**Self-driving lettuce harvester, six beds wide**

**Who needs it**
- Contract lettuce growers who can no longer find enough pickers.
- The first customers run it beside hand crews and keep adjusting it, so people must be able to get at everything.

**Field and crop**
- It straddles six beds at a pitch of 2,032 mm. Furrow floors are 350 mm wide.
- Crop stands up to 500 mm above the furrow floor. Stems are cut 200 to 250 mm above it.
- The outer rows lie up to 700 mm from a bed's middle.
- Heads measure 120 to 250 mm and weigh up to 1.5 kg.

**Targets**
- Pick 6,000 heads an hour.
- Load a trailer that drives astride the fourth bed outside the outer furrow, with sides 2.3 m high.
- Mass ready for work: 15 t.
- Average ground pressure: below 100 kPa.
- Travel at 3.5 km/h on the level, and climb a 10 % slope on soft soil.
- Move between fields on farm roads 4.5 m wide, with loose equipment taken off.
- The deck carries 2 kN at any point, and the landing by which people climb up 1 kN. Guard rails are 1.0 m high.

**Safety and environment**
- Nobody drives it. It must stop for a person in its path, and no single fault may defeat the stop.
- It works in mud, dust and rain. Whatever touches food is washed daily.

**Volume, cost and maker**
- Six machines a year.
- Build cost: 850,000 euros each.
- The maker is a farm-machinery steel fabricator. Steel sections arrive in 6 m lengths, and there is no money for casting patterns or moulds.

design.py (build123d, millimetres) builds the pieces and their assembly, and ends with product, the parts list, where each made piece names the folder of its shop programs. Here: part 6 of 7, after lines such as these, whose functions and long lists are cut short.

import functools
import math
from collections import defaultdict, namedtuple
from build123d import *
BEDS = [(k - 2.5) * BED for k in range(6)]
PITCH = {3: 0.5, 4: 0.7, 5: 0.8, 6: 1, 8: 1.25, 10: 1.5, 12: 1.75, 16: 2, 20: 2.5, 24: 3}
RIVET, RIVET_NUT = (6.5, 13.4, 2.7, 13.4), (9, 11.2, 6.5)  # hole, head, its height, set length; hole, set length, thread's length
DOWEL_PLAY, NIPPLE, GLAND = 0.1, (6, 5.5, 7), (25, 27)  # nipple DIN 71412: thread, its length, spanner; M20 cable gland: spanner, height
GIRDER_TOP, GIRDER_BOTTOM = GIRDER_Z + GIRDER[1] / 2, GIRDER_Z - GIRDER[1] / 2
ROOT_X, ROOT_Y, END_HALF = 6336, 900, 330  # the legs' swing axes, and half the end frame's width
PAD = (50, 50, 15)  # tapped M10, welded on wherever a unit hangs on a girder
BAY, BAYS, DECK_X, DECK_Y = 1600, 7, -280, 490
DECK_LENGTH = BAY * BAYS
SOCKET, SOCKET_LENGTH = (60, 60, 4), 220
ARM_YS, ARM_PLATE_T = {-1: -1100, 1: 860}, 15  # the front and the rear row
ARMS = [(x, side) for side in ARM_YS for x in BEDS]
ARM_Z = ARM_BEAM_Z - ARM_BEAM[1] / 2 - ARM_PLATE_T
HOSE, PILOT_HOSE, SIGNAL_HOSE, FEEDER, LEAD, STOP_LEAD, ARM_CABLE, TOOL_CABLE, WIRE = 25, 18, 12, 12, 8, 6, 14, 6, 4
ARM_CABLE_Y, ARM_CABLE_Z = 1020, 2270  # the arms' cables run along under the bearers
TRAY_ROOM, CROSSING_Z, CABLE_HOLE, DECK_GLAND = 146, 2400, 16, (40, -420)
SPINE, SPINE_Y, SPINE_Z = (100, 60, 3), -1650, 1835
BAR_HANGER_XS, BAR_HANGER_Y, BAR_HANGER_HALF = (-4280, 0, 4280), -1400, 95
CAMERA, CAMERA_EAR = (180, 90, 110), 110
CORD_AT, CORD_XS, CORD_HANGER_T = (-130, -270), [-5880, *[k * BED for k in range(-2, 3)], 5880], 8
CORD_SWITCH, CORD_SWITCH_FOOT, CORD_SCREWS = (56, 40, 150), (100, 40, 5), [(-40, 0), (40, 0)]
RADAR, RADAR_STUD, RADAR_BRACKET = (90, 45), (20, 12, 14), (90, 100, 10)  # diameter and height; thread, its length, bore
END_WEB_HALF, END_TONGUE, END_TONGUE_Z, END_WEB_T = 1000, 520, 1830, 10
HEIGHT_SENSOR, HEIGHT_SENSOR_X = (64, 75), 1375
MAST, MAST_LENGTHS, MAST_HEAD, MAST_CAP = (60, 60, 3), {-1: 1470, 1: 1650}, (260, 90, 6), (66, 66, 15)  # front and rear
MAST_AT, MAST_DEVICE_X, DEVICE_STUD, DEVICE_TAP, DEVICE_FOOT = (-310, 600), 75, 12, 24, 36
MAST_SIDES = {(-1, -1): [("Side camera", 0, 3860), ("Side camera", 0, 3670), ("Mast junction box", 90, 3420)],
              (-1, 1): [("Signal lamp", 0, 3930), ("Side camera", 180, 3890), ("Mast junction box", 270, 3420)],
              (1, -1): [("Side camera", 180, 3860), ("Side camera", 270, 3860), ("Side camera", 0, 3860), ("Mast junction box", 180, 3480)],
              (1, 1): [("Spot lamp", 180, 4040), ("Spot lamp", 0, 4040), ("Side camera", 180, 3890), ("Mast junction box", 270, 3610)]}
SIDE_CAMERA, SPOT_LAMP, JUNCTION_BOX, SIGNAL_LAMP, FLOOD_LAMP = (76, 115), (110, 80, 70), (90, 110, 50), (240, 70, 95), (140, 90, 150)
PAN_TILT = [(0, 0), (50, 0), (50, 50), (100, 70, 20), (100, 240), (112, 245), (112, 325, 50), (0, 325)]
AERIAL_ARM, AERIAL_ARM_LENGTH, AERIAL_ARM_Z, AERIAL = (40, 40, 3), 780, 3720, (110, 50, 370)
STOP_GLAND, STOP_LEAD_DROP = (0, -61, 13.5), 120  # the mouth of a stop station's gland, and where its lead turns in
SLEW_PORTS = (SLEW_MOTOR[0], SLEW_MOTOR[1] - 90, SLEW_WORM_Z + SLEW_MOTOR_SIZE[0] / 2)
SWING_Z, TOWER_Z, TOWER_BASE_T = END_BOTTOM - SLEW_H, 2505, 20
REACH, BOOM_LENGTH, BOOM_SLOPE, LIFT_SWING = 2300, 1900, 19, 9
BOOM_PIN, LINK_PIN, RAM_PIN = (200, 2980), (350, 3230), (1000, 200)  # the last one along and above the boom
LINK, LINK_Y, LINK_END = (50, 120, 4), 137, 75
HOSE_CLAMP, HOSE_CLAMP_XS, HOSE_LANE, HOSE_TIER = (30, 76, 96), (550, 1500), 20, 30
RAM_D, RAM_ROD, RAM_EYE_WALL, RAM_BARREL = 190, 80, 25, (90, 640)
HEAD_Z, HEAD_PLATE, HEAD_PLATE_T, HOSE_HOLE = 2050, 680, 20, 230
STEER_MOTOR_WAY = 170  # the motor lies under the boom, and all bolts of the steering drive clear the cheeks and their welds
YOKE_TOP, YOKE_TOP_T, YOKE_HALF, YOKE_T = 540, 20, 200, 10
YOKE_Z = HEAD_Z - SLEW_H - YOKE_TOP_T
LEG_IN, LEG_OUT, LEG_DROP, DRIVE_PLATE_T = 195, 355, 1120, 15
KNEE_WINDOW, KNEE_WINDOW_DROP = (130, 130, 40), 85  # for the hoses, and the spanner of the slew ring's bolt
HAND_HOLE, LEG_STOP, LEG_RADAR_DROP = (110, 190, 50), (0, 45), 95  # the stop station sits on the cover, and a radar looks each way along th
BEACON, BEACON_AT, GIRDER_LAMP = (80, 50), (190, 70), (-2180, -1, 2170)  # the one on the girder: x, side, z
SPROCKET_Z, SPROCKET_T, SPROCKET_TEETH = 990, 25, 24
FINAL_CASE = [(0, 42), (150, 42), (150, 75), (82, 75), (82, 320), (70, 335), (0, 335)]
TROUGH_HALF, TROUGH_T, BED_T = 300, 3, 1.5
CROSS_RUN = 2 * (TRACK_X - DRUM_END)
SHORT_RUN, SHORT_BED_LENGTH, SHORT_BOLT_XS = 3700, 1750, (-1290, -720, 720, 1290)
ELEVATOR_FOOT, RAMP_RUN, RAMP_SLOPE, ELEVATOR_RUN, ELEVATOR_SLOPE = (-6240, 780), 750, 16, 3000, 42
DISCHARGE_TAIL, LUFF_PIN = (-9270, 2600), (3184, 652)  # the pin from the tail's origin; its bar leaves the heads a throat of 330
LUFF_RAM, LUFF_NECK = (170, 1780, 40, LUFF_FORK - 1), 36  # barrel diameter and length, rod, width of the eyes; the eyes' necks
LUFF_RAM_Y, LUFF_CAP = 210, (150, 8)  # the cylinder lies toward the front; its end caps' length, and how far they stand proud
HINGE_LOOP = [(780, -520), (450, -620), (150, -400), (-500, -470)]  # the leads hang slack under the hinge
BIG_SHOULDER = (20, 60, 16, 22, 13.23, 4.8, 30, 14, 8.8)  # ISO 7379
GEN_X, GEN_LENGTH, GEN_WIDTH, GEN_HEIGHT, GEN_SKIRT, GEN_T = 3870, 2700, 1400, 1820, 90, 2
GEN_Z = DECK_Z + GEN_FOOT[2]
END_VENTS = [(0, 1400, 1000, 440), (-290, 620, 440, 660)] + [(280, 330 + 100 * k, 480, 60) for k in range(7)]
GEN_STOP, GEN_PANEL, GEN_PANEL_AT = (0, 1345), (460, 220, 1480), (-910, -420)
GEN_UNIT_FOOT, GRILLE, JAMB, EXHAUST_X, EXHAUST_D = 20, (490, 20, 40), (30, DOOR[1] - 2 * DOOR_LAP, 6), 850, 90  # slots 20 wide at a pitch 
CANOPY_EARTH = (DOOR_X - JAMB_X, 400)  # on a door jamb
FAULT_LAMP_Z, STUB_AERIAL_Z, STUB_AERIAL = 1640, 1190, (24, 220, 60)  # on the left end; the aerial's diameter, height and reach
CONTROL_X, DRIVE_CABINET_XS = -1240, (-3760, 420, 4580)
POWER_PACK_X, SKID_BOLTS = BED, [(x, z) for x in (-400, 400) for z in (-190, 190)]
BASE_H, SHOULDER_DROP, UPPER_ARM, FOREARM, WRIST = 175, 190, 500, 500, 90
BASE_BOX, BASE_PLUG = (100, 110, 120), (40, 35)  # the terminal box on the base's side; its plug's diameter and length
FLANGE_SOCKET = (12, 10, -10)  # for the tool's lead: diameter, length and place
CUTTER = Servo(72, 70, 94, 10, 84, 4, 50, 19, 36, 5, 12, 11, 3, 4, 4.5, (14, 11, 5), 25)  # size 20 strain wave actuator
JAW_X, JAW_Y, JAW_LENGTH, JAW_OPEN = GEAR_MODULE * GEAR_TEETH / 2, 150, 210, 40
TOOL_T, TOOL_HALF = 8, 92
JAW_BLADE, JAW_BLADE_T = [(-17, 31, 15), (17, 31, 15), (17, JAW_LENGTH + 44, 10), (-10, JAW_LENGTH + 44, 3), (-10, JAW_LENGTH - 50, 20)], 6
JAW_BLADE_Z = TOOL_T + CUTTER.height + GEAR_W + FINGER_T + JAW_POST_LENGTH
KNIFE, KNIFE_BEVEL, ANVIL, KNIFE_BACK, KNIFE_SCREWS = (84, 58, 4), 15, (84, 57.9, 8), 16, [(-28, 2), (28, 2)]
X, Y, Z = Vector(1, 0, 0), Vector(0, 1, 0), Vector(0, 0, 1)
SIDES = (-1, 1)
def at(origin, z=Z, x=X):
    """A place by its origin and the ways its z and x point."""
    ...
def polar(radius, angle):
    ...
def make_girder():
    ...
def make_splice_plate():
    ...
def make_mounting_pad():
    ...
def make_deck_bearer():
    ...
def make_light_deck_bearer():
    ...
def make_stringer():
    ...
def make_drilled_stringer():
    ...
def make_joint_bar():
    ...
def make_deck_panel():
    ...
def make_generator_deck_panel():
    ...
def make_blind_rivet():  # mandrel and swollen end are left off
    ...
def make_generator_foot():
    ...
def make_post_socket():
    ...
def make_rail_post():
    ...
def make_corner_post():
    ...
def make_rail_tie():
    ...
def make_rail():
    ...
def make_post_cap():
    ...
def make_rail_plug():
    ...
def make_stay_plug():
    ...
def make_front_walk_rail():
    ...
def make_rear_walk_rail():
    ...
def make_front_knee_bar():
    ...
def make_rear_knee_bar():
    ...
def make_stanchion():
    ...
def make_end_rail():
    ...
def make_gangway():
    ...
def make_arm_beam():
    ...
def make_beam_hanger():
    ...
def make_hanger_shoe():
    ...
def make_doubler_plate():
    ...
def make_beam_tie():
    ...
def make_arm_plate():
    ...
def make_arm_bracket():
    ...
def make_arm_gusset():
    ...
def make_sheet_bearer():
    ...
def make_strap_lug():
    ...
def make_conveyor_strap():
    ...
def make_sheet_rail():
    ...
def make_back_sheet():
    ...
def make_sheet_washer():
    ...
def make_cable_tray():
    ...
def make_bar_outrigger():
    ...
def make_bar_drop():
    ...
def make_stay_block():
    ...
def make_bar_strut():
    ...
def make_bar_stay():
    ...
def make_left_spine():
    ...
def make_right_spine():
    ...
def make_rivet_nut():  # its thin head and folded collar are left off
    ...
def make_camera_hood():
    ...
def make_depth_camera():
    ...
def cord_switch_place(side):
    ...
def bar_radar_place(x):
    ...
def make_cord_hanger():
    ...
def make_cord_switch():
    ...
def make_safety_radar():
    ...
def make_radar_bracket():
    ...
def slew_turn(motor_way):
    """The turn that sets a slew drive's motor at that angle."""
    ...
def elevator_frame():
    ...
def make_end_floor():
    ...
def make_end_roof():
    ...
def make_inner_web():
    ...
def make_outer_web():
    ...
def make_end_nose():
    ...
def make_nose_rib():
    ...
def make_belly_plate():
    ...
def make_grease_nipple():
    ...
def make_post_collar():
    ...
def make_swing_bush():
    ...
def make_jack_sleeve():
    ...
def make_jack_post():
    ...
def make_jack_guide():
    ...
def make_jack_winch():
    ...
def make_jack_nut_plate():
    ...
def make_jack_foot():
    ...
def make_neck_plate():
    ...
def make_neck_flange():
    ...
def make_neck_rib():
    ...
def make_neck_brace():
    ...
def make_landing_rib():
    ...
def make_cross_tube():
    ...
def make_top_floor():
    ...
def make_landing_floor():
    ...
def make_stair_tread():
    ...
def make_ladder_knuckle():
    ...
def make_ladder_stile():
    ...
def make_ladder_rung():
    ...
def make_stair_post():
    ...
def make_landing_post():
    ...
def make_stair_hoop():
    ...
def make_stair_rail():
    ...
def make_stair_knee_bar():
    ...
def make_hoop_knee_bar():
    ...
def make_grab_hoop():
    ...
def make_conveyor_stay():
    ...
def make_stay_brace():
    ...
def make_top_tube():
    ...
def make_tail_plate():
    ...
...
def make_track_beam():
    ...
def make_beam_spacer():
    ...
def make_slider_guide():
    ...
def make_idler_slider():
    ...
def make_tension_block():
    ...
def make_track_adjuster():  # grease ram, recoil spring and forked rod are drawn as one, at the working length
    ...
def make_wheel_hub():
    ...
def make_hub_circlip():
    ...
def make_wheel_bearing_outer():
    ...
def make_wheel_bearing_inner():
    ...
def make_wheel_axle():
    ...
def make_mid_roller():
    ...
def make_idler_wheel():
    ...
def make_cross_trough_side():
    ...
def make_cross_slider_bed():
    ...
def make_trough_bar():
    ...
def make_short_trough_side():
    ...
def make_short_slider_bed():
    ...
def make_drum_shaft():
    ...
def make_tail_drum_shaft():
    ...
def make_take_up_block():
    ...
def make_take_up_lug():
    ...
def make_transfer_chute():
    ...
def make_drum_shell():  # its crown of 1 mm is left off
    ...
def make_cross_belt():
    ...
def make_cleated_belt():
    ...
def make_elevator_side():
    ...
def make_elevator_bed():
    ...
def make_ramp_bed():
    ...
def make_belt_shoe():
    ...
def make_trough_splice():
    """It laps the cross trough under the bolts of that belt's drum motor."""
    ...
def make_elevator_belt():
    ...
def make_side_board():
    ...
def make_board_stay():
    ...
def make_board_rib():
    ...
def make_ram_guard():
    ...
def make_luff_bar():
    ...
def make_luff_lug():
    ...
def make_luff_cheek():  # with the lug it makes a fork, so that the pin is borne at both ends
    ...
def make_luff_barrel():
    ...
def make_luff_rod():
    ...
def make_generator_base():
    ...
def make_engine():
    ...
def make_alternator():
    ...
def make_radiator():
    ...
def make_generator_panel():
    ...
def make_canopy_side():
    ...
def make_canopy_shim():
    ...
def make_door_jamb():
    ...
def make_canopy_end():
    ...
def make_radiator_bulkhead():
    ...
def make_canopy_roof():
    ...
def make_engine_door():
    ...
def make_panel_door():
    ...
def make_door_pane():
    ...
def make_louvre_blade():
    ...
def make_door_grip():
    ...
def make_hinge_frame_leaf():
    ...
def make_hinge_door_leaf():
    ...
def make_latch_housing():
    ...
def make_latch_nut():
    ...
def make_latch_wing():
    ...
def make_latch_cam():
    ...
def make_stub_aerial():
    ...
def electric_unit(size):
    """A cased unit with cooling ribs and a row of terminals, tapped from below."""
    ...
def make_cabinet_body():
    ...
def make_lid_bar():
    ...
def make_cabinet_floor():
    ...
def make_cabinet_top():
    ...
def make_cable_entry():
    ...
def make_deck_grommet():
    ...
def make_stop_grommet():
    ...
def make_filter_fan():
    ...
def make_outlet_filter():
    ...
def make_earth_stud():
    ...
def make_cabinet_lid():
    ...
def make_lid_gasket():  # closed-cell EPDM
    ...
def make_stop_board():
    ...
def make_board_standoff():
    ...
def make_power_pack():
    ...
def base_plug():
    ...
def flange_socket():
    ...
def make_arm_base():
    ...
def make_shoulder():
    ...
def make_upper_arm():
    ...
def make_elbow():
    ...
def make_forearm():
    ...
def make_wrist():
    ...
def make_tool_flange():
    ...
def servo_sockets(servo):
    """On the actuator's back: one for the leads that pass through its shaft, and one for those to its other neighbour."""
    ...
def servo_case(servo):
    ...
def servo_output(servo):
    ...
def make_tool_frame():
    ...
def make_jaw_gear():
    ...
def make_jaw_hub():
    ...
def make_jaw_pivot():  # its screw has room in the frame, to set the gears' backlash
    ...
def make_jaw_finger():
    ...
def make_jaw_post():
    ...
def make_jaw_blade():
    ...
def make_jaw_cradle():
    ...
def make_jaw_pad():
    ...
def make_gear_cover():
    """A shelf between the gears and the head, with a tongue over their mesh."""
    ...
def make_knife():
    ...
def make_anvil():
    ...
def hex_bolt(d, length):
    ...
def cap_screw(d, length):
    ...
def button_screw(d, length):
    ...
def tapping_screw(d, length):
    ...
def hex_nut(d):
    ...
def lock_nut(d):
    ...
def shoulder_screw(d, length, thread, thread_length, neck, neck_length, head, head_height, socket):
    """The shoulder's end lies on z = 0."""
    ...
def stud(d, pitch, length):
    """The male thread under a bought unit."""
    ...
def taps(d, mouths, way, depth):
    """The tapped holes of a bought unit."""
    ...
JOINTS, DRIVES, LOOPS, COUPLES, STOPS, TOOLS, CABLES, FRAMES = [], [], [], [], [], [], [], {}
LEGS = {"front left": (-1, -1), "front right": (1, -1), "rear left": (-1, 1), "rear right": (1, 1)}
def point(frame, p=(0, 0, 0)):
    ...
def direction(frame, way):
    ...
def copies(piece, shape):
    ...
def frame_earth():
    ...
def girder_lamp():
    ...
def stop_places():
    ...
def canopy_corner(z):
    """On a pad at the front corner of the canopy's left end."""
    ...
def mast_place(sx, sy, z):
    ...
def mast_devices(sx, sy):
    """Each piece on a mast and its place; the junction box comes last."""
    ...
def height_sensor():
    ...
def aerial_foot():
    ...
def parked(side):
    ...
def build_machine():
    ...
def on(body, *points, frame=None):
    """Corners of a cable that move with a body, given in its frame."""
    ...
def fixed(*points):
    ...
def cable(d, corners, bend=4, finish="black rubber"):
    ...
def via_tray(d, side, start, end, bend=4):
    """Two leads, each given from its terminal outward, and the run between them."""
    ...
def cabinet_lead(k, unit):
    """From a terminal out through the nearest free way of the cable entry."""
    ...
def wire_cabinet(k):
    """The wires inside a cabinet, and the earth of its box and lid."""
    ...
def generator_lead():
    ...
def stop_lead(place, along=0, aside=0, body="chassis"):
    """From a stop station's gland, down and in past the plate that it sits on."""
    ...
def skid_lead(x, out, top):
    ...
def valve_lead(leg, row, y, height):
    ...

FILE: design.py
def tower_loop(leg, k):
    """From the valve block over the tower's inner cheek, and down between deck and end frame."""
    sx, sy = LEGS[leg]
    x, y = sx * (ROOT_X - END_HALF - 70), sy * (ROOT_Y - 60 + 32 * k)
    return valve_lead(leg, 2, 26 * (k - 2) * sx * sy, 380 - 25 * k) + fixed((x, y, LINK_PIN[1] + 40 - 25 * k), (x, y, TOWER_Z + 200))


def lay_leg(leg):
    """Hoses and sensor leads from the valve block to the leg's four drives. Returns the lead of its radars and stop button, as far as the chassis."""
    tower, link, ram, head, yoke = (f"{leg} {n}" for n in ("tower", "link", "ram", "head", "yoke"))
    inward, crest = LEGS[leg][0] * LEGS[leg][1], HEAD_Z + 480

    def to_motor(k, y, z):
        """Down between the head's cheeks, and back under the boom to a port of the steering motor."""
        port = Vector(point(Pos(0, 0, HEAD_Z) * slew_turn(STEER_MOTOR_WAY) * Pos(0, 30 * k), SLEW_PORTS))
        return on(head, (10, y, crest + 140), (10, y, z), (-HEAD_PLATE / 2, y, z), (port.X, port.Y, z), port)

    def over_boom(d, side, lane, layer):
        y, z = side * (LINK_Y + HOSE_LANE * SIDES[lane]), LINK[1] / 2 + PAD[2] + (layer + 0.5) * HOSE_TIER
        return (valve_lead(leg, layer, side * (52 + 28 * lane), 360 + 50 * layer) + on(tower, (LINK_PIN[0] - 60, y, LINK_PIN[1] + 110 + z))
                + on(link, (HOSE_CLAMP_XS[0] - 100, y, z), (BOOM_LENGTH + 60, y, z)))

    for d, side, lane, layer in ((HOSE, -1, 0, 0), (HOSE, 1, 0, 0), (PILOT_HOSE, -1, 0, 1), (PILOT_HOSE, 1, 0, 1),
                                 (SIGNAL_HOSE, -1, 1, 2), (SIGNAL_HOSE, 1, 1, 2)):  # track motor, case drain, the speed sensor's conduit, brake, speed shift; all on swivel fittings
        u, v = direction(FRAMES[head], (30 * layer - 10, side * 20, 0))[:2]
        x, y, z = LEG_OUT - 93 + 26 * layer, math.copysign(15, u), YOKE_Z - KNEE_WINDOW_DROP + 26 * (layer - 1)  # down the leg they run in a textile sleeve
        cable(d, over_boom(d, side, lane, layer) + on(head, (30 * layer + 50, side * 50, crest))
              + on(yoke, (u, v, HEAD_Z + 150), (u, v, z), (x, y, z), (x, y, z - 3 * HOSE), (x, y, SPROCKET_Z + math.sqrt(FINAL_CASE[3][0] ** 2 - y ** 2))), 6)
    for side in SIDES:  # steering motor, lift cylinder, swing motor
        cable(PILOT_HOSE, over_boom(PILOT_HOSE, side, 1, 0) + to_motor(side, side * 145, HEAD_Z + 90), 5)
    cable(LEAD, over_boom(LEAD, -inward, 1, 1) + to_motor(0, -inward * 120, HEAD_Z + 115), 10)
    cable(LEAD, over_boom(LEAD, inward, 1, 1) + on(head, (0, inward * 110, crest)) + on(head, (0, 0, -80), (0, 0, -12), frame=FRAMES[f"{leg} lamp"]))
    for d, k in ((PILOT_HOSE, -1), (LEAD, 0), (PILOT_HOSE, 1)):
        cable(d, valve_lead(leg, 0, 22 * k, 330) + on(ram, (-130, 22 * k, RAM_D / 2 + 22), (135, 22 * k, RAM_D / 2 + 22)), 8)
        motor = [Vector(SLEW_PORTS) + Vector(0, 30 * k + y, z) for y, z in ((70, 800), (0, 150), (0, 0))]
        cable(d, valve_lead(leg, 1, 22 * k, 260 + 22 * k) + on("chassis", (-150, inward * 330, 3160 + 22 * k), frame=FRAMES[tower]) + on("chassis", *motor, frame=FRAMES[f"{leg} swing drive"]), 6)
    x, y, z = STOP_LEAD / 2, YOKE_HALF - 60, YOKE_Z - LEG_RADAR_DROP  # both radars and the stop button lie in one two-channel loop
    cable(STOP_LEAD, on(yoke, (-x, -YOKE_HALF, z), (-x, -y, z), (-100, -y / 2, z), (-100, y / 2, z), (-x, y, z), (-x, YOKE_HALF, z)))
    button = stop_lead(FRAMES[f"{leg} stop"], body=yoke)[:-1] + on(yoke, (0, -STOP_LEAD_DROP, -30), (45, -STOP_LEAD_DROP / 2, -30), frame=FRAMES[f"{leg} stop"])
    cable(STOP_LEAD, on(yoke, (x, YOKE_HALF, z), (x, y, z), (LEG_IN - 40, 45, z), (LEG_OUT - 20, 45, z)) + button[::-1])
    u, v = direction(FRAMES[head], (80, 0, 0))[:2]
    return (on(yoke, (x, -YOKE_HALF, z), (x, -y, z), (u - 50, v, z), (u, v, HEAD_Z + 150)) + on(head, (135, inward * 50, crest))
            + over_boom(STOP_LEAD, inward, 0, 2)[:0:-1] + tower_loop(leg, 5)[2:])


def lay_arm(k):
    """One hybrid cable to the plug on each base: two cores of 10 mm2, EtherCAT and both stop lines. The arm brings them to a fused socket on its flange, for the jaws."""
    x, side = ARMS[k]
    lead, plug = cabinet_lead(BEDS.index(x) // 2 + 1, "small"), FRAMES[f"arm {k + 1} base"] * base_plug()
    start, bend = (Vector(point(plug, (0, 0, BASE_PLUG[1] + out))) for out in (0, 70))
    lane = side * (ARM_CABLE_Y + (ARM_CABLE + 2) * (k % 2))
    cable(ARM_CABLE, lead + fixed((lead[-1][1].X, lane, CROSSING_Z), (lead[-1][1].X, lane, ARM_CABLE_Z), (bend.X, lane, ARM_CABLE_Z), (bend.X, bend.Y, ARM_CABLE_Z - 200), bend, start))
    tool = f"arm {k + 1} tool"
    socket = Pos(-JAW_X, JAW_Y, TOOL_T) * servo_sockets(CUTTER)[0]
    over, rise = Vector(point(socket, (0, 0, 26))), Vector(point(flange_socket(), (0, 0, 60)))
    cable(TOOL_CABLE, on(tool, point(flange_socket(), (0, 0, FLANGE_SOCKET[1])), rise, (rise.X, rise.Y, over.Z), over, socket.position))


def lay_bar_stops():
    """The pull cord, and two loops that each pass through the radars above the camera bar to the cord's switch at that end."""
    def radar_lead(x, side, aside=BAR_HANGER_HALF + 80):
        return on("chassis", (side * STOP_LEAD / 2, 0, 0), (side * STOP_LEAD / 2, 0, -110), (side * aside, 0, -110), frame=bar_radar_place(x))

    left, middle, right = BAR_HANGER_XS
    cable(WIRE, fixed(*[point(cord_switch_place(s), (0, 0, CORD_SWITCH[2])) for s in SIDES]))
    via_tray(STOP_LEAD, -1, cabinet_lead(0, "small"), radar_lead(left, 1))
    via_tray(STOP_LEAD, -1, cabinet_lead(0, "small"), radar_lead(middle, -1))
    via_tray(STOP_LEAD, -1, radar_lead(middle, 1), radar_lead(right, -1))
    for s, hanger in zip(SIDES, (left, right)):
        x, y, z = s * (CORD_XS[-1] + 30), SPINE_Y + (SPINE[0] + STOP_LEAD) / 2 + 1, SPINE_Z + 2 * LEAD
        switch = on("chassis", (0, 0, -34), (0, 0, 0), frame=cord_switch_place(s))
        cable(STOP_LEAD, radar_lead(hanger, s, 60) + fixed((hanger + s * 60, BAR_HANGER_Y + 45, SPINE_Z + 200), (hanger + s * 130, y, z), (x, y, z), (x, y, z - 80)) + switch)


def lay_mast(sx, sy, riser):
    """A lead from each device down the mast's corner to the junction box, and from there one for data and one for 24 V."""
    *devices, (piece, box) = mast_devices(sx, sy)
    x, y, z = mast_place(sx, sy, 0).position
    starts = []
    for piece, place in devices:
        way = Y * -sy if place.z_axis.direction.Z > 0.5 else -Z  # toward the machine's middle line, or downward
        starts.append([tuple(Vector(point(place, (0, 0, 20))) + way * ((PAN_TILT[1][0] if piece == "Pan tilt camera" else DEVICE_FOOT / 2) + out)) for out in (0, 45)])
        if place.z_axis.direction.Y * sy > 0.5:  # round the mast
            starts[-1].append((x + MAST[0], starts[-1][-1][1], starts[-1][-1][2] - 45))
    if sx > 0 and sy > 0:
        aerial = aerial_foot().position + Vector(-AERIAL[0] / 2, 0, 12)
        starts.append([tuple(aerial), (x + 200, y, aerial.Z), (x + 100, y - 70, aerial.Z)])
    for n, start in enumerate(starts):
        gland = Vector(point(box, (0, 0, 9 + 8 * n))) + Z * (JUNCTION_BOX[1] / 2)
        cable(STOP_LEAD, fixed(*start, (start[-1][0], y - sy * 75, start[-1][2] - 45), (gland.X, y - sy * 75, gland.Z + 80), gland + Z * 40, gland))
    for n, unit in enumerate(("large", "fuses")):
        gland, down = Vector(point(box, (0, 0, 18 + 14 * n))) - Z * (JUNCTION_BOX[1] / 2), x - sx * (MAST[0] / 2 + 18 + LEAD * n)
        low = GIRDER_TOP - 100 - LEAD * n
        via_tray(LEAD, sy, cabinet_lead(0, unit), fixed(gland, gland - Z * 50, (down, gland.Y, gland.Z - 150), (down, y, gland.Z - 300), (down, y, low), (sx * (riser - 30), y, low)))


def lay_cables():
    riser, under = DECK_LENGTH / 2 - DECK_X, END_TONGUE_Z - 40  # where leads from beyond the end frames come up to the trays
    for leg, (sx, sy) in LEGS.items():  # pressure and return
        for k in range(2):
            via_tray(HOSE, sy, skid_lead(POWER_PACK_X + sx * (190 + 30 * (k + sy + 1)), 250, 210), tower_loop(leg, k), 6)
    via_tray(HOSE, 1, generator_lead(), skid_lead(POWER_PACK_X - 130, 250, 210))
    for leg, (sx, sy) in LEGS.items():  # the motors' cases and the brakes drain straight into the tank
        via_tray(PILOT_HOSE, sy, skid_lead(POWER_PACK_X + sx * (235 + 30 * sy), 400, 210), tower_loop(leg, 2), 6)
    for pole in range(2):
        via_tray(FEEDER, -1, generator_lead(), cabinet_lead(0, "fuses"))
    for k in range(1, 4):
        via_tray(FEEDER, 1, generator_lead(), cabinet_lead(k, "tall"))

    out, side = TROUGH_HALF - TROUGH_T, TROUGH_HALF + 70
    jib = [[(DISCHARGE_TAIL[0] - x, y, DISCHARGE_TAIL[1] + z - dz) for x, z in HINGE_LOOP] + [(-ROOT_X - 1060, y, under - dz), (-riser, y, under - dz)] for y, dz in ((-370, 30), (-415, 50))]
    drums = [on("chassis", (CROSS_RUN, -out, 0), (CROSS_RUN, -side, 0), frame=FRAMES["cross"]) + fixed((-riser, side, under - 80)),
             on("chassis", (ELEVATOR_RUN, -out, 0), (ELEVATOR_RUN, -side, 0), (1150, -side, 0), frame=elevator_frame()) + fixed((-riser, side, under - 60)),
             on("discharge", (SHORT_RUN, out, 0), (SHORT_RUN, side, 0), (820, side, 0)) + fixed(*jib[0])]
    def rising(lead, y):
        """Up to the tray between the girder and the swing motor."""
        return lead + fixed((-riser, y, lead[-1][1].Z), (-riser, y, GIRDER_TOP - 140))

    for k, lead in enumerate(drums):
        via_tray(LEAD, 1, generator_lead(), rising(lead, 700 + 15 * k))
    luff = on("luff ram", (150, LUFF_RAM[0] / 2, 0), (150, side - LUFF_RAM_Y, 0)) + on("discharge", (2800, side, -200), (860, side, -100))
    via_tray(FEEDER, 1, generator_lead(), rising(luff + fixed(*jib[1]), 750))  # motor, brake and position sensor

    for k in range(1, 4):
        via_tray(LEAD, 1, cabinet_lead(0, "large"), cabinet_lead(k, "middle"))
        via_tray(STOP_LEAD, 1, cabinet_lead(0, "fuses"), cabinet_lead(k, "middle"))
    for leg, (sx, sy) in LEGS.items():
        via_tray(LEAD, sy, cabinet_lead(0, "fuses"), tower_loop(leg, 3))  # 24 V and CAN
        via_tray(LEAD, sy, cabinet_lead(0, "fuses"), tower_loop(leg, 4))  # run A and run B to the stop valves, and their feedback
        via_tray(STOP_LEAD, sy, cabinet_lead(0, "small"), lay_leg(leg), 10)
    via_tray(LEAD, -1, cabinet_lead(0, "fuses"), generator_lead())  # run A and run B to the panel's contactors, their feedback, and CAN
    for k, x in enumerate(BEDS):
        y, z, hanger = SPINE_Y + CAMERA[1] / 2, SPINE_Z - SPINE[1] / 2 - CAMERA[2] / 2, BAR_HANGER_XS[k // 2] + SIDES[k % 2] * BAR_HANGER_HALF
        beside = BAR_HANGER_XS[k // 2] + math.copysign(BAR_HANGER_HALF + SOCKET[1] + LEAD * (k % 2), CONTROL_X - hanger)
        via_tray(LEAD, -1, cabinet_lead(0, "large"), fixed((x, y, z), (x, y + 36, z), (x, y + 12, SPINE_Z), (hanger, y + 12, SPINE_Z),
                                                         (hanger, BAR_HANGER_Y + 40, SPINE_Z + 200), (beside, BAR_HANGER_Y + 40, CROSSING_Z)))
    for k in range(len(ARMS)):
        lay_arm(k)
    via_tray(WIRE, -1, cabinet_lead(0, "fuses"), on("chassis", (0, BEACON[0] / 2, 15), (0, CROSSING_Z - GIRDER_LAMP[2], 15), frame=girder_lamp()))
    for sx, sy in MAST_SIDES:
        lay_mast(sx, sy, riser)
    x, y, z = point(height_sensor(), (0, -HEIGHT_SENSOR[0] / 2, 15))
    via_tray(STOP_LEAD, -1, cabinet_lead(0, "middle"), fixed((x, y, z), (x, y + 40, z), (x - 450, y + 40, z + 80), (ROOT_X + 760, y + 40, under), (riser, y + 40, under)))
    front, rear, landing = stop_places()
    aside = 120  # through the tail plate's window
    for sx, lead in zip(SIDES, (stop_lead(front, 4, aside), stop_lead(landing))):
        x, y, z = lead[-1][1]
        via_tray(STOP_LEAD, sx, cabinet_lead(0, "small"), lead + fixed((x - sx * 450, y, z), (sx * (ROOT_X + 760), y, under - 10), (sx * riser, y, under - 10)))
    cable(STOP_LEAD, stop_lead(front, -4, aside) + stop_lead(rear, 4, -aside)[::-1])
    via_tray(STOP_LEAD, -1, cabinet_lead(0, "small"), generator_lead())
    lay_bar_stops()
    for k in range(1, 4):
        for plug in ("channel A", "channel B", "feedback"):
            via_tray(WIRE, 1, cabinet_lead(0, "small"), cabinet_lead(k, plug))
    for k in range(4):
        wire_cabinet(k)
    canopy, panel_x = Pos(GEN_X, DECK_Y, GEN_Z), GEN_PANEL_AT[0] + GEN_PANEL[0] / 2
    for s in SIDES:
        z, y = GEN_STOP[1] - STOP_LEAD_DROP, GEN_PANEL_AT[1] + 30 * s
        cable(STOP_LEAD, stop_lead(canopy * at((0, s * GEN_WIDTH / 2, GEN_STOP[1]), Y * s, X * -s)) + on("chassis", (0, y, z), (panel_x, y, z), frame=canopy))
    for z, rim, y in ((FAULT_LAMP_Z, BEACON[0] / 2, GEN_PANEL_AT[1]), (STUB_AERIAL_Z, STUB_AERIAL[0] / 2, GEN_PANEL_AT[1] - 40)):  # in through the end's grille
        (x, corner, z), slot = canopy_corner(z).position - X * 15, END_VENTS[0][1]
        cable(WIRE, on("chassis", (x, corner + rim, z), (x, y, z), (x, y, slot), (GEN_PANEL_AT[0] - GEN_PANEL[0] / 2, y, slot), frame=canopy))
    (x, z), y = CANOPY_EARTH, GEN_PANEL_AT[1]
    cable(STOP_LEAD, on("chassis", (x, GEN_T + JAMB[2] + 20 - GEN_WIDTH / 2, z), (x, y, z), (panel_x, y, z), frame=canopy))
    cable(HOSE, on("chassis", (-760, -170, 900), (-760, y + GEN_PANEL[1] / 2, 900), frame=canopy))  # alternator to panel
    cable(PILOT_HOSE, on("chassis", (0, -230, 600), (0, y, 600), (panel_x, y, 600), frame=canopy))  # starter and engine loom
    cable(LEAD, generator_lead() + fixed(*[tuple(frame_earth() + Vector(0, y, PAD[2] + LEAD / 2)) for y in (-60, -8)]))

# ======== At work
def arm_pose(inward, aside, height, jaws=0, tilt=0, roll=0, twist=0):
    """All arms with the knife so far from the belt's middle, from the bed's middle and from the furrow, and the tool's nose tilted up."""
    move, knife = {}, Vector(JAW_Y + JAW_LENGTH, -WRIST - JAW_BLADE_Z - JAW_BLADE_T - KNIFE[2]).rotate(Axis.Z, tilt)
    for k, (x, side) in enumerate(ARMS):
        ahead = abs(ARM_YS[side]) - inward
        along, drop = math.hypot(ahead, aside) - knife.X, ARM_Z - BASE_H - SHOULDER_DROP + knife.Y - height
        elbow = math.degrees(math.acos((along ** 2 + drop ** 2 - UPPER_ARM ** 2 - FOREARM ** 2) / (2 * UPPER_ARM * FOREARM)))
        u, v = polar(FOREARM, elbow)
        shoulder = math.degrees(math.atan2(along, drop) - math.atan2(v, UPPER_ARM + u))
        angles = (math.degrees(math.atan2(aside, ahead)), shoulder, elbow, roll, tilt - shoulder - elbow, twist)
        move.update({f"arm {k + 1} J{n}": round(a - b) for n, (a, b) in enumerate(zip(angles, parked(side)), 1)}, **{f"arm {k + 1} knife jaw": jaws})
    return move


def show():
    """It creeps along the beds while each arm cuts a head and lays it on the conveyor; at the headland it turns its tracks for the road."""
    row, belt = (980, 670), (150, 450)  # a head in the outer row, and each arm's half of the belt
    lifted = arm_pose(700, 780, 1000, tilt=8)
    picking = [(0.5, arm_pose(880, 560, 740, roll=15, twist=-20)), (0.3, arm_pose(*row, 560, JAW_OPEN)), (0.5, arm_pose(*row, 250, JAW_OPEN)),
               (0.4, arm_pose(*row, 250)), (0.7, arm_pose(*row, 700)), (0.3, lifted),
               (0.4, arm_pose(*belt, 1000, tilt=8)), (0.4, arm_pose(*belt, 1000, JAW_OPEN, 8)), (0.4, arm_pose(700, 780, 1000, JAW_OPEN, 8)),
               (0.4, arm_pose(*row, 700)), (0.7, dict.fromkeys(lifted, 0))]
    steps, clock = [], 0
    for seconds, arms in picking:
        clock += seconds
        belts = {f"{name} drum motor": round(330 * clock) for name in ("cross", "elevator", "discharge")}
        steps.append({"move": {**arms, **belts, **{f"{leg} track": round(30 * clock) for leg in LEGS}, "luff": round(20 * clock)}, "seconds": seconds})
    steps.append({"move": {f"{leg} steer": -90 * sx * sy for leg, (sx, sy) in LEGS.items()}, "seconds": 1})
    steps.append({"move": {f"{leg} {joint}": to for leg, (sx, sy) in LEGS.items() for joint, to in (("swing", 30), ("steer", -60 * sx * sy))}, "seconds": 1})
    for leg in ("front left", "rear left"):  # each draws up by 150 mm, as it does when its track climbs a bank
        steps += [{"move": {f"{leg} lift": to}, "seconds": 0.35} for to in (-25, 0)]
    return steps


# ======== Materials, colours and bought units
S355, S235, DC01, SS304, CRMO = "structural steel S355", "mild steel S235", "steel DC01", "stainless steel 304", "alloy steel 42CrMo4"
AL5052, BRONZE, POM = "aluminium 5052-H32", "phosphor bronze", "acetal (POM)"
TEAL, DARK, GREY, LIGHT, WHITE = "#1c4c5a paint", "#1a262c paint", "#8f9894 paint", "#c3c9c7 paint", "#eeefea paint"
SLEW_DRIVE = "sealed 21 inch hourglass worm slew drive 94:1, 28 kN m, holds 105 kN m, with 315 cm3 hydraulic motor, brake and absolute encoder, dowels fitted"
FINAL_DRIVE = "track final drive: two-speed hydraulic motor 40/15 cm3 250 bar, planetary gearbox 53:1, spring brake, face seal, speed sensor"
LIFT_RAM = "hydraulic cylinder 160/80 x 110, cross tubes bored 85 and 65 H7 with face seals, 250 bar, load-holding valves, position sensor"
LUFF_CYLINDER = "electric cylinder with in-line 400 V 1.1 kW brake motor, 12 kN at 50 mm/s, stroke 210 between buffers, position sensor, eyes for 20 mm pins"
HUB_BEARING = "double-row taper roller hub unit 55 x 90 x 60, preset for tight seats, with cassette seals, C 140 kN, C0 230 kN"
DRUM_MOTOR, TAIL_DRUM = "crowned drum motor 138 x 540, 400 V 550 W, 0.4 m/s, IP69K", "crowned conveyor tail drum 138 x 540 on sealed bearings, with nip bar"
DOOR_HINGE, DOOR_LATCH = "weld-on steel butt hinge 100 x 90 x 3, pin 8", "quarter-turn latch with wing handle and detent, M22 x 1.5, square 8, IP65"
ARM = ("six-axis industrial robot arm for ceiling mounting, 10 kg at 1000 reach, IP67, 40 kg, 48 V, EtherCAT drivers with two-channel safe stop; J1 to J3 servo "
       "motor 750 W with size 32 strain wave reducer 120:1, J4 to J6 servo motor 150 W with size 17 100:1; brakes, absolute encoders, fused tool socket")
CUTTER_SERVO = "sealed hollow-shaft servo actuator size 20: 48 V 200 W motor, strain wave reducer 160:1, brake, two encoders, EtherCAT driver with two-channel safe stop, dowels fitted"


def made(folder, material, finish, **words):
    return {"folder": folder, "material": material, "finish": finish, **words}


def bought(name, material, finish, grams, **words):
    return {"bought": name, "material": material, "finish": finish, "grams": grams, **words}


if __name__ == "__main__":
    order = build_machine()
    assembly = Compound(children=[
        *copies("Girder", make_girder()),  # Girder
        *copies("Splice plate", make_splice_plate()),  # Splice plate
        *copies("Mounting pad", make_mounting_pad()),  # Mounting pad
        *copies("Deck bearer", make_deck_bearer()),  # Deck bearer
        *copies("Light deck bearer", make_light_deck_bearer()),  # Light deck bearer
        *copies("Stringer", make_stringer()),  # Stringer
        *copies("Drilled stringer", make_drilled_stringer()),  # Drilled stringer
        *copies("Joint bar", make_joint_bar()),  # Joint bar
        *copies("Deck panel", make_deck_panel()),  # Deck panel
        *copies("Generator deck panel", make_generator_deck_panel()),  # Generator deck panel
        *copies("Blind rivet", make_blind_rivet()),  # Blind rivet
        *copies("Generator foot", make_generator_foot()),  # Generator foot
        *copies("Post socket", make_post_socket()),  # Post socket
        *copies("Rail post", make_rail_post()),  # Rail post
        *copies("Corner post", make_corner_post()),  # Corner post
        *copies("Rail tie", make_rail_tie()),  # Rail tie
        *copies("Rail", make_rail()),  # Rail
        *copies("Post cap", make_post_cap()),  # Post cap
        *copies("Rail plug", make_rail_plug()),  # Rail plug
        *copies("Stay plug", make_stay_plug()),  # Stay plug
        *copies("Front walk rail", make_front_walk_rail()),  # Front walk rail
        *copies("Rear walk rail", make_rear_walk_rail()),  # Rear walk rail
        *copies("Front knee bar", make_front_knee_bar()),  # Front knee bar
        *copies("Rear knee bar", make_rear_knee_bar()),  # Rear knee bar
        *copies("Stanchion", make_stanchion()),  # Stanchion
        *copies("End rail", make_end_rail()),  # End rail
        *copies("Gangway", make_gangway()),  # Gangway
        *copies("Arm beam", make_arm_beam()),  # Arm beam
        *copies("Beam hanger", make_beam_hanger()),  # Beam hanger
        *copies("Hanger shoe", make_hanger_shoe()),  # Hanger shoe
        *copies("Doubler plate", make_doubler_plate()),  # Doubler plate
        *copies("Beam tie", make_beam_tie()),  # Beam tie
        *copies("Arm plate", make_arm_plate()),  # Arm plate
        *copies("Arm bracket", make_arm_bracket()),  # Arm bracket
        *copies("Arm gusset", make_arm_gusset()),  # Arm gusset
        *copies("Sheet bearer", make_sheet_bearer()),  # Sheet bearer
        *copies("Strap lug", make_strap_lug()),  # Strap lug
        *copies("Conveyor strap", make_conveyor_strap()),  # Conveyor strap
        *copies("Sheet rail", make_sheet_rail()),  # Sheet rail
        *copies("Back sheet", make_back_sheet()),  # Back sheet
        *copies("Sheet washer", make_sheet_washer()),  # Sheet washer
        *copies("Cable tray", make_cable_tray()),  # Cable tray
        *copies("Bar outrigger", make_bar_outrigger()),  # Bar outrigger
        *copies("Bar drop", make_bar_drop()),  # Bar drop
        *copies("Stay block", make_stay_block()),  # Stay block
        *copies("Bar strut", make_bar_strut()),  # Bar strut
        *copies("Bar stay", make_bar_stay()),  # Bar stay
        *copies("Left spine", make_left_spine()),  # Left spine
        *copies("Right spine", make_right_spine()),  # Right spine
        *copies("Rivet nut", make_rivet_nut()),  # Rivet nut
        *copies("Camera hood", make_camera_hood()),  # Camera hood
        *copies("Depth camera", make_depth_camera()),  # Depth camera
        *copies("Cord hanger", make_cord_hanger()),  # Cord hanger
        *copies("Cord switch", make_cord_switch()),  # Cord switch
        *copies("Safety radar", make_safety_radar()),  # Safety radar
        *copies("Radar bracket", make_radar_bracket()),  # Radar bracket
        *copies("End floor", make_end_floor()),  # End floor
        *copies("End roof", make_end_roof()),  # End roof
        *copies("Inner web", make_inner_web()),  # Inner web
        *copies("Outer web", make_outer_web()),  # Outer web
        *copies("End nose", make_end_nose()),  # End nose
        *copies("Nose rib", make_nose_rib()),  # Nose rib
        *copies("Belly plate", make_belly_plate()),  # Belly plate
        *copies("Grease nipple", make_grease_nipple()),  # Grease nipple
        *copies("Post collar", make_post_collar()),  # Post collar
        *copies("Swing bush", make_swing_bush()),  # Swing bush
        *copies("Jack sleeve", make_jack_sleeve()),  # Jack sleeve
        *copies("Jack post", make_jack_post()),  # Jack post
        *copies("Jack guide", make_jack_guide()),  # Jack guide
        *copies("Jack winch", make_jack_winch()),  # Jack winch
        *copies("Jack nut plate", make_jack_nut_plate()),  # Jack nut plate
        *copies("Jack foot", make_jack_foot()),  # Jack foot
        *copies("Neck plate", make_neck_plate()),  # Neck plate
        *copies("Neck flange", make_neck_flange()),  # Neck flange
        *copies("Neck rib", make_neck_rib()),  # Neck rib
        *copies("Neck brace", make_neck_brace()),  # Neck brace
        *copies("Landing rib", make_landing_rib()),  # Landing rib
        *copies("Cross tube", make_cross_tube()),  # Cross tube
        *copies("Top floor", make_top_floor()),  # Top floor
        *copies("Landing floor", make_landing_floor()),  # Landing floor
        *copies("Stair tread", make_stair_tread()),  # Stair tread
        *copies("Ladder stile", make_ladder_stile()),  # Ladder stile
        *copies("Ladder knuckle", make_ladder_knuckle()),  # Ladder knuckle
        *copies("Ladder rung", make_ladder_rung()),  # Ladder rung
        *copies("Stair post", make_stair_post()),  # Stair post
        *copies("Landing post", make_landing_post()),  # Landing post
        *copies("Stair hoop", make_stair_hoop()),  # Stair hoop
        *copies("Stair rail", make_stair_rail()),  # Stair rail
        *copies("Stair knee bar", make_stair_knee_bar()),  # Stair knee bar
        *copies("Hoop knee bar", make_hoop_knee_bar()),  # Hoop knee bar
        *copies("Grab hoop", make_grab_hoop()),  # Grab hoop
        *copies("Conveyor stay", make_conveyor_stay()),  # Conveyor stay
        *copies("Stay brace", make_stay_brace()),  # Stay brace
        *copies("Tail plate", make_tail_plate()),  # Tail plate
        *copies("Jib plate", make_jib_plate()),  # Jib plate
        *copies("Top tube", make_top_tube()),  # Top tube
        *copies("Jib brace", make_jib_brace()),  # Jib brace
        *copies("Jib post", make_jib_post()),  # Jib post
        *copies("Tail hoop", make_tail_hoop()),  # Tail hoop
        *copies("Elevator boss", make_elevator_boss()),  # Elevator boss
        *copies("Luff boss", make_luff_boss()),  # Luff boss
        *copies("Luff bush", make_luff_bush()),  # Luff bush
        *copies("Mast", make_mast()),  # Mast
        *copies("Tall mast", make_tall_mast()),  # Tall mast
        *copies("Mast cap", make_mast_cap()),  # Mast cap
        *copies("Mast head", make_mast_head()),  # Mast head
        *copies("Aerial arm", make_aerial_arm()),  # Aerial arm
        *copies("Radio aerial", make_radio_aerial()),  # Radio aerial
        *copies("Work lamp", make_work_lamp()),  # Work lamp
        *copies("Height sensor", make_height_sensor()),  # Height sensor
        *copies("Mast junction box", make_mast_junction_box()),  # Mast junction box
        *copies("Satellite aerial", make_satellite_aerial()),  # Satellite aerial
        *copies("Signal lamp", make_signal_lamp()),  # Signal lamp
        *copies("Spot lamp", make_spot_lamp()),  # Spot lamp
        *copies("Side camera", make_side_camera()),  # Side camera
        *copies("Flood lamp", make_flood_lamp()),  # Flood lamp
        *copies("Pan tilt camera", make_pan_tilt_camera()),  # Pan tilt camera
        *copies("Stop button", make_stop_button()),  # Stop button
        *copies("Slew housing", make_slew_housing()),  # Slew housing
        *copies("Slew ring", make_slew_ring()),  # Slew ring
        *copies("King post", make_king_post()),  # King post
        *copies("Post ring", make_post_ring()),  # Post ring
        *copies("Spline hub", make_spline_hub()),  # Spline hub
        *copies("Post nut", make_post_nut()),  # Post nut
        *copies("Swing plate", make_swing_plate()),  # Swing plate
        *copies("Swing guard", make_swing_guard()),  # Swing guard
        *copies("Tower base", make_tower_base()),  # Tower base
        *copies("Tower diaphragm", make_tower_diaphragm()),  # Tower diaphragm
        *copies("Tower cheek", make_tower_cheek()),  # Tower cheek
        *copies("Tower back", make_tower_back()),  # Tower back
        *copies("Fork web", make_fork_web()),  # Fork web
        *copies("Valve block", make_valve_block()),  # Valve block
        *copies("Boom cheek", make_boom_cheek()),  # Boom cheek
        *copies("Boom flange", make_boom_flange()),  # Boom flange
        *copies("Boom end", make_boom_end()),  # Boom end
        *copies("Pin eye", make_pin_eye()),  # Pin eye
        *copies("Ram pin eye", make_ram_pin_eye()),  # Ram pin eye
        *copies("Root boss", make_root_boss()),  # Root boss
        *copies("Tip boss", make_tip_boss()),  # Tip boss
        *copies("Long boss", make_long_boss()),  # Long boss
        *copies("Short boss", make_short_boss()),  # Short boss
        *copies("Link tube", make_link_tube()),  # Link tube
        *copies("Hose clamp", make_hose_clamp()),  # Hose clamp
        *copies("Pivot bush", make_pivot_bush()),  # Pivot bush
        *copies("Ram pin bush", make_ram_pin_bush()),  # Ram pin bush
        *copies("Long pin", make_long_pin()),  # Long pin
        *copies("Short pin", make_short_pin()),  # Short pin
        *copies("Ram pin", make_ram_pin()),  # Ram pin
        *copies("Pin keeper", make_pin_keeper()),  # Pin keeper
        *copies("Circlip", make_circlip()),  # Circlip
        *copies("Ram pin circlip", make_ram_pin_circlip()),  # Ram pin circlip
        *copies("Lift barrel", make_lift_barrel()),  # Lift barrel
        *copies("Lift rod", make_lift_rod()),  # Lift rod
        *copies("Head plate", make_head_plate()),  # Head plate
        *copies("Head cheek", make_head_cheek()),  # Head cheek
        *copies("Head nose", make_head_nose()),  # Head nose
        *copies("Marker lamp", make_marker_lamp()),  # Marker lamp
        *copies("Yoke top", make_yoke_top()),  # Yoke top
        *copies("Hose grommet", make_hose_grommet()),  # Hose grommet
        *copies("Yoke side", make_yoke_side()),  # Yoke side
        *copies("Drive plate", make_drive_plate()),  # Drive plate
        *copies("Leg rib", make_leg_rib()),  # Leg rib
        *copies("Leg skin", make_leg_skin()),  # Leg skin
        *copies("Leg hatch", make_leg_hatch()),  # Leg hatch
        *copies("Leg cover", make_leg_cover()),  # Leg cover
        *copies("Rock stop", make_rock_stop()),  # Rock stop
        *copies("Final drive case", make_final_drive_case()),  # Final drive case
        *copies("Final drive hub", make_final_drive_hub()),  # Final drive hub
        *copies("Sprocket", make_sprocket()),  # Sprocket
        *copies("Rubber track", make_rubber_track()),  # Rubber track
        *copies("Rocking journal", make_rocking_journal()),  # Rocking journal
        *copies("Rocking liner", make_rocking_liner()),  # Rocking liner
        *copies("Rocker hub", make_rocker_hub()),  # Rocker hub
        *copies("Rocker plate", make_rocker_plate()),  # Rocker plate
        *copies("Rocker rib", make_rocker_rib()),  # Rocker rib
        *copies("Rocker back", make_rocker_back()),  # Rocker back
        *copies("Rocker stub", make_rocker_stub()),  # Rocker stub
        *copies("Track beam", make_track_beam()),  # Track beam
        *copies("Beam spacer", make_beam_spacer()),  # Beam spacer
        *copies("Idler slider", make_idler_slider()),  # Idler slider
        *copies("Slider guide", make_slider_guide()),  # Slider guide
        *copies("Tension block", make_tension_block()),  # Tension block
        *copies("Track adjuster", make_track_adjuster()),  # Track adjuster
        *copies("Wheel hub", make_wheel_hub()),  # Wheel hub
        *copies("Hub circlip", make_hub_circlip()),  # Hub circlip
        *copies("Wheel bearing outer", make_wheel_bearing_outer()),  # Wheel bearing outer
        *copies("Wheel bearing inner", make_wheel_bearing_inner()),  # Wheel bearing inner
        *copies("Wheel axle", make_wheel_axle()),  # Wheel axle
        *copies("Mid roller", make_mid_roller()),  # Mid roller
        *copies("Idler wheel", make_idler_wheel()),  # Idler wheel
        *copies("Cross trough side", make_cross_trough_side()),  # Cross trough side
        *copies("Cross slider bed", make_cross_slider_bed()),  # Cross slider bed
        *copies("Trough bar", make_trough_bar()),  # Trough bar
        *copies("Take-up block", make_take_up_block()),  # Take-up block
        *copies("Take-up lug", make_take_up_lug()),  # Take-up lug
        *copies("Transfer chute", make_transfer_chute()),  # Transfer chute
        *copies("Short trough side", make_short_trough_side()),  # Short trough side
        *copies("Short slider bed", make_short_slider_bed()),  # Short slider bed
        *copies("Elevator side", make_elevator_side()),  # Elevator side
        *copies("Elevator bed", make_elevator_bed()),  # Elevator bed
        *copies("Ramp bed", make_ramp_bed()),  # Ramp bed
        *copies("Trough splice", make_trough_splice()),  # Trough splice
        *copies("Belt shoe", make_belt_shoe()),  # Belt shoe
        *copies("Drum motor shaft", make_drum_shaft()),  # Drum motor shaft
        *copies("Tail drum shaft", make_tail_drum_shaft()),  # Tail drum shaft
        *copies("Drum motor shell", make_drum_shell()),  # Drum motor shell
        *copies("Tail drum shell", make_drum_shell()),  # Tail drum shell
        *copies("Cross belt", make_cross_belt()),  # Cross belt
        *copies("Discharge belt", make_cleated_belt()),  # Discharge belt
        *copies("Elevator belt", make_elevator_belt()),  # Elevator belt
        *copies("Side board", make_side_board()),  # Side board
        *copies("Board rib", make_board_rib()),  # Board rib
        *copies("Board stay", make_board_stay()),  # Board stay
        *copies("Ram guard", make_ram_guard()),  # Ram guard
        *copies("Luff bar", make_luff_bar()),  # Luff bar
        *copies("Luff lug", make_luff_lug()),  # Luff lug
        *copies("Luff cheek", make_luff_cheek()),  # Luff cheek
        *copies("Luff barrel", make_luff_barrel()),  # Luff barrel
        *copies("Luff rod", make_luff_rod()),  # Luff rod
        *copies("Generator base", make_generator_base()),  # Generator base
        *copies("Engine", make_engine()),  # Engine
        *copies("Alternator", make_alternator()),  # Alternator
        *copies("Radiator", make_radiator()),  # Radiator
        *copies("Generator panel", make_generator_panel()),  # Generator panel
        *copies("Canopy side", make_canopy_side()),  # Canopy side
        *copies("Canopy shim", make_canopy_shim()),  # Canopy shim
        *copies("Door jamb", make_door_jamb()),  # Door jamb
        *copies("Canopy end", make_canopy_end()),  # Canopy end
        *copies("Radiator bulkhead", make_radiator_bulkhead()),  # Radiator bulkhead
        *copies("Canopy roof", make_canopy_roof()),  # Canopy roof
        *copies("Engine door", make_engine_door()),  # Engine door
        *copies("Panel door", make_panel_door()),  # Panel door
        *copies("Door pane", make_door_pane()),  # Door pane
        *copies("Louvre blade", make_louvre_blade()),  # Louvre blade
        *copies("Door grip", make_door_grip()),  # Door grip
        *copies("Hinge frame leaf", make_hinge_frame_leaf()),  # Hinge frame leaf
        *copies("Hinge door leaf", make_hinge_door_leaf()),  # Hinge door leaf
        *copies("Latch housing", make_latch_housing()),  # Latch housing
        *copies("Latch nut", make_latch_nut()),  # Latch nut
        *copies("Latch wing", make_latch_wing()),  # Latch wing
        *copies("Latch cam", make_latch_cam()),  # Latch cam
        *copies("Fault lamp", make_marker_lamp()),  # Fault lamp
        *copies("Stub aerial", make_stub_aerial()),  # Stub aerial
        *copies("Cabinet body", make_cabinet_body()),  # Cabinet body
        *copies("Lid bar", make_lid_bar()),  # Lid bar
        *copies("Cabinet floor", make_cabinet_floor()),  # Cabinet floor
        *copies("Cabinet top", make_cabinet_top()),  # Cabinet top
        *copies("Cable entry", make_cable_entry()),  # Cable entry
        *copies("Deck grommet", make_deck_grommet()),  # Deck grommet
        *copies("Stop grommet", make_stop_grommet()),  # Stop grommet
        *copies("Filter fan", make_filter_fan()),  # Filter fan
        *copies("Outlet filter", make_outlet_filter()),  # Outlet filter
        *copies("Earth stud", make_earth_stud()),  # Earth stud
        *copies("Cabinet lid", make_cabinet_lid()),  # Cabinet lid
        *copies("Lid gasket", make_lid_gasket()),  # Lid gasket
        *copies("Stop board", make_stop_board()),  # Stop board
        *copies("Power pack", make_power_pack()),  # Power pack
        *copies("Arm base", make_arm_base()),  # Arm base
        *copies("Shoulder", make_shoulder()),  # Shoulder
        *copies("Upper arm", make_upper_arm()),  # Upper arm
        *copies("Elbow", make_elbow()),  # Elbow
        *copies("Forearm", make_forearm()),  # Forearm
        *copies("Wrist", make_wrist()),  # Wrist
        *copies("Tool flange", make_tool_flange()),  # Tool flange
        *copies("Tool frame", make_tool_frame()),  # Tool frame
        *copies("Jaw gear", make_jaw_gear()),  # Jaw gear
        *copies("Gear cover", make_gear_cover()),  # Gear cover
        *copies("Jaw hub", make_jaw_hub()),  # Jaw hub
        *copies("Jaw pivot", make_jaw_pivot()),  # Jaw pivot
        *copies("Jaw finger", make_jaw_finger()),  # Jaw finger
        *copies("Jaw post", make_jaw_post()),  # Jaw post
        *copies("Jaw blade", make_jaw_blade()),  # Jaw blade
        *copies("Jaw cradle", make_jaw_cradle()),  # Jaw cradle
        *copies("Jaw pad", make_jaw_pad()),  # Jaw pad
        *copies("Knife", make_knife()),  # Knife
        *copies("Anvil", make_anvil()),  # Anvil
        *copies("Cutter servo case", servo_case(CUTTER)),  # Cutter servo case
        *copies("Cutter servo output", servo_output(CUTTER)),  # Cutter servo output
        *copies("Servo supply", electric_unit("tall")),  # Servo supply
        *copies("Motion controller", electric_unit("middle")),  # Motion controller
        *copies("Contactor", electric_unit("small")),  # Contactor
        *copies("Arm terminals", electric_unit("fuses")),  # Arm terminals
        *copies("Vision computer", electric_unit("large")),  # Vision computer
        *copies("Vehicle controller", electric_unit("middle")),  # Vehicle controller
        *copies("Safety controller", electric_unit("small")),  # Safety controller
        *copies("Fuse block", electric_unit("fuses")),  # Fuse block
        *copies("Bolt M8x16", hex_bolt(8, 16)),  # Bolt M8x16
        *copies("Bolt M10x12", hex_bolt(10, 12)),  # Bolt M10x12
        *copies("Bolt M10x16", hex_bolt(10, 16)),  # Bolt M10x16
        *copies("Bolt M10x20", hex_bolt(10, 20)),  # Bolt M10x20
        *copies("Bolt M10x25", hex_bolt(10, 25)),  # Bolt M10x25
        *copies("Bolt M10x30", hex_bolt(10, 30)),  # Bolt M10x30
        *copies("Bolt M10x45", hex_bolt(10, 45)),  # Bolt M10x45
        *copies("Bolt M10x70", hex_bolt(10, 70)),  # Bolt M10x70
        *copies("Bolt M10x100", hex_bolt(10, 100)),  # Bolt M10x100
        *copies("Bolt M10x110", hex_bolt(10, 110)),  # Bolt M10x110
        *copies("Bolt M16x45", hex_bolt(16, 45)),  # Bolt M16x45
        *copies("Bolt M16x180", hex_bolt(16, 180)),  # Bolt M16x180
        *copies("Bolt M20x45", hex_bolt(20, 45)),  # Bolt M20x45
        *copies("Bolt M20x65", hex_bolt(20, 65)),  # Bolt M20x65
        *copies("Bolt M20x80", hex_bolt(20, 80)),  # Bolt M20x80
        *copies("Bolt M20x200", hex_bolt(20, 200)),  # Bolt M20x200
        *copies("Cap screw M3x6", cap_screw(3, 6)),  # Cap screw M3x6
        *copies("Cap screw M4x16", cap_screw(4, 16)),  # Cap screw M4x16
        *copies("Cap screw M5x12", cap_screw(5, 12)),  # Cap screw M5x12
        *copies("Cap screw M5x20", cap_screw(5, 20)),  # Cap screw M5x20
        *copies("Cap screw M6x16", cap_screw(6, 16)),  # Cap screw M6x16
        *copies("Cap screw M8x20", cap_screw(8, 20)),  # Cap screw M8x20
        *copies("Cap screw M10x30", cap_screw(10, 30)),  # Cap screw M10x30
        *copies("Cap screw M16x45", cap_screw(16, 45)),  # Cap screw M16x45
        *copies("Button screw M4x8", button_screw(4, 8)),  # Button screw M4x8
        *copies("Button screw M4x10", button_screw(4, 10)),  # Button screw M4x10
        *copies("Button screw M4x16", button_screw(4, 16)),  # Button screw M4x16
        *copies("Button screw M5x10", button_screw(5, 10)),  # Button screw M5x10
        *copies("Button screw M6x12", button_screw(6, 12)),  # Button screw M6x12
        *copies("Button screw M6x16", button_screw(6, 16)),  # Button screw M6x16
        *copies("Nut M16", hex_nut(16)),  # Nut M16
        *copies("Lock nut M10", lock_nut(10)),  # Lock nut M10
        *copies("Lock nut M20", lock_nut(20)),  # Lock nut M20
        *copies("Lock nut M24", lock_nut(24)),  # Lock nut M24
        *copies("Tapping screw 4.2x13", tapping_screw(4.2, 13)),  # Tapping screw 4.2x13
        *copies("Board standoff", make_board_standoff()),  # Board standoff
        *copies("Shoulder screw 20x60", shoulder_screw(*BIG_SHOULDER)),  # Shoulder screw 20x60
    ])

    product = {
        "name": "SAMI autonomous lettuce harvester",
        "yearly": 6,
        "pieces": {
            "Girder": made("girder", S355, GREY),
            "Splice plate": made("splice_plate", S355, GREY),
            "Mounting pad": made("mounting_pad", S355, GREY),
            "Deck bearer": made("deck_bearer", S355, GREY),
            "Light deck bearer": made("light_deck_bearer", S355, GREY),
            "Stringer": made("stringer", S355, GREY),
            "Drilled stringer": made("drilled_stringer", S355, LIGHT),
            "Joint bar": made("joint_bar", S235, GREY),
            "Deck panel": made("deck_panel", AL5052, "aluminium"),
            "Generator deck panel": made("generator_deck_panel", AL5052, "aluminium"),
            "Blind rivet": bought("aluminium blind rivet 6.4 x 16 with a dome head, ISO 15977", "aluminium", "aluminium", 3.2),
            "Generator foot": made("generator_foot", S355, GREY),
            "Post socket": made("post_socket", S355, LIGHT),
            "Rail post": made("rail_post", S235, LIGHT),
            "Corner post": made("corner_post", S235, LIGHT),
            "Rail tie": made("rail_tie", S235, LIGHT),
            "Rail": made("rail", S235, LIGHT),
            "Post cap": bought("ribbed tube plug for 50 x 50 x 2.5 tube", "LDPE", "black plastic", 16),
            "Rail plug": bought("ribbed tube plug for 38 x 2 tube", "LDPE", "black plastic", 6),
            "Stay plug": bought("ribbed tube plug for 30 x 3 tube", "LDPE", "white plastic", 4),
            "Front walk rail": made("front_walk_rail", S235, LIGHT),
            "Rear walk rail": made("rear_walk_rail", S235, LIGHT),
            "Front knee bar": made("front_knee_bar", S235, LIGHT),
            "Rear knee bar": made("rear_knee_bar", S235, LIGHT),
            "Stanchion": made("stanchion", S355, LIGHT),
            "End rail": made("end_rail", S235, LIGHT),
            "Gangway": made("gangway", S355, GREY),
            "Arm beam": made("arm_beam", S355, TEAL),
            "Beam hanger": made("beam_hanger", S355, LIGHT),
            "Hanger shoe": made("hanger_shoe", S355, LIGHT),
            "Doubler plate": made("doubler_plate", S355, GREY),
            "Beam tie": made("beam_tie", S355, GREY),
            "Arm plate": made("arm_plate", S355, TEAL),
            "Arm bracket": made("arm_bracket", S355, TEAL),
            "Arm gusset": made("arm_gusset", S355, TEAL),
            "Sheet bearer": made("sheet_bearer", S235, GREY),
            "Strap lug": made("strap_lug", SS304, "stainless steel"),
            "Conveyor strap": made("conveyor_strap", SS304, "stainless steel"),
            "Sheet rail": made("sheet_rail", S235, GREY),
            "Back sheet": made("back_sheet", "PP", "#12286e plastic"),
            "Sheet washer": bought("large washer ISO 7093 M8", "zinc steel", "zinc steel", 6.2),
            "Cable tray": bought("steel cable tray 160 x 60 x 1.5 with outside flanges, IEC 61537, primed, cut to length", S235, GREY, 10700),
            "Bar outrigger": made("bar_outrigger", S235, LIGHT),
            "Bar drop": made("bar_drop", S235, LIGHT),
            "Stay block": made("stay_block", S235, WHITE),
            "Bar strut": made("bar_strut", S235, WHITE),
            "Bar stay": made("bar_stay", S235, WHITE),
            "Left spine": made("left_spine", S235, WHITE),
            "Right spine": made("right_spine", S235, WHITE),
            "Rivet nut": bought("steel rivet nut M6 with a thin head, for a 9 mm hole in walls to 3 mm", "zinc steel", "zinc steel", 3.4, threads=taps(6, [(0, 0, -RIVET_NUT[1])], Z, RIVET_NUT[2])),
            "Camera hood": made("camera_hood", AL5052, WHITE),
            "Depth camera": bought("depth camera with LED light, IP67, 24 V 30 W, Ethernet", "aluminium", WHITE, 1600),
            "Cord hanger": made("cord_hanger", S235, WHITE),
            "Cord switch": bought("pull-cord emergency stop switch with tensioner, latches on pull and on slack, 2 NC, IP67", "PA6", "grey plastic", 400),
            "Safety radar": bought("outdoor safety radar, PL d, field adjustable up to 5 m and 100 x 70 degrees, two cascadable safe outputs, 24 V 3 W, IP67, hollow M20 stud", "PA6", "black plastic", 300, threads=stud(RADAR_STUD[0], PITCH[RADAR_STUD[0]], RADAR_STUD[1])),
            "Radar bracket": made("radar_bracket", S235, DARK),
            "End floor": made("end_floor", S355, GREY),
            "End roof": made("end_roof", S355, GREY),
            "Inner web": made("inner_web", S355, GREY),
            "Outer web": made("outer_web", S355, GREY),
            "End nose": made("end_nose", S235, LIGHT),
            "Nose rib": made("nose_rib", S235, LIGHT),
            "Belly plate": made("belly_plate", S355, GREY),
            "Grease nipple": bought("straight cone-head grease nipple to DIN 71412, thread M6", "zinc steel", "zinc steel", 3.1, threads=stud(NIPPLE[0], PITCH[NIPPLE[0]], NIPPLE[1])),
            "Post collar": made("post_collar", S355, GREY),
            "Swing bush": made("swing_bush", BRONZE, "bronze"),
            "Jack sleeve": made("jack_sleeve", S355, GREY),
            "Jack post": made("jack_post", S355, LIGHT),
            "Jack guide": made("jack_guide", S355, LIGHT),
            "Jack winch": bought("self-locking worm hand winch, 250 kg, with crank and 4 mm wire rope", "steel", "zinc steel", 3200),
            "Jack nut plate": made("jack_nut_plate", S355, GREY),
            "Jack foot": made("jack_foot", S355, LIGHT),
            "Neck plate": made("neck_plate", S355, GREY),
            "Neck flange": made("neck_flange", S235, GREY),
            "Neck rib": made("neck_rib", S235, GREY),
            "Neck brace": made("neck_brace", S235, GREY),
            "Landing rib": made("landing_rib", S235, GREY),
            "Cross tube": made("cross_tube", S355, GREY),
            "Top floor": made("top_floor", S235, GREY),
            "Landing floor": made("landing_floor", S235, LIGHT),
            "Stair tread": made("stair_tread", S235, LIGHT),
            "Ladder stile": made("ladder_stile", S235, LIGHT),
            "Ladder knuckle": made("ladder_knuckle", S355, GREY),
            "Ladder rung": made("ladder_rung", S235, LIGHT),
            "Stair post": made("stair_post", S235, LIGHT),
            "Landing post": made("landing_post", S235, LIGHT),
            "Stair hoop": made("stair_hoop", S235, LIGHT),
            "Stair rail": made("stair_rail", S235, LIGHT),
            "Stair knee bar": made("stair_knee_bar", S235, LIGHT),
            "Hoop knee bar": made("hoop_knee_bar", S235, LIGHT),
            "Grab hoop": made("grab_hoop", S235, LIGHT),
            "Conveyor stay": made("conveyor_stay", S235, GREY),
            "Stay brace": made("stay_brace", S235, GREY),
            "Tail plate": made("tail_plate", S355, WHITE),
            "Jib plate": made("jib_plate", S355, WHITE),
            "Top tube": made("top_tube", S355, GREY),
            "Jib brace": made("jib_brace", S355, WHITE),
            "Jib post": made("jib_post", S355, WHITE),
            "Tail hoop": made("tail_hoop", S235, LIGHT),
            "Elevator boss": made("elevator_boss", S355, WHITE),
            "Luff boss": made("luff_boss", S355, WHITE),
            "Luff bush": bought("wrapped bush 20 x 23 x 50, steel, bronze and PTFE", "steel", "bronze", 38),
            "Mast": made("mast", S235, LIGHT),
            "Tall mast": made("tall_mast", S235, LIGHT),
            "Mast cap": made("mast_cap", S235, LIGHT),
            "Mast head": made("mast_head", S235, LIGHT),
            "Aerial arm": made("aerial_arm", S235, LIGHT),
            "Radio aerial": bought("outdoor radio link with panel aerial, 24 V 8 W, M10 foot", "ASA", "white plastic", 1100, threads=taps(10, [(0, 0, 0)], Z, 24)),
            "Work lamp": bought("LED work lamp, IP67, 24 V 40 W, M10 foot", "aluminium", "black paint", 900, threads=taps(10, [(0, 0, 0)], Z, 24)),
            "Height sensor": bought("ultrasonic height sensor, IP67, 24 V 2 W, CAN, M10 stud", "aluminium", "black paint", 300, threads=stud(10, PITCH[10], DEVICE_STUD)),

            "Mast junction box": bought("junction box with five-port Ethernet switch and fused 24 V ways, IP67, 3 W, M10 stud", "aluminium", GREY, 450, threads=stud(10, PITCH[10], DEVICE_STUD)),
            "Satellite aerial": bought("RTK satellite aerial with receiver, IP67, 24 V 3 W, M10 stud", "aluminium", LIGHT, 400, threads=stud(10, PITCH[10], DEVICE_STUD)),
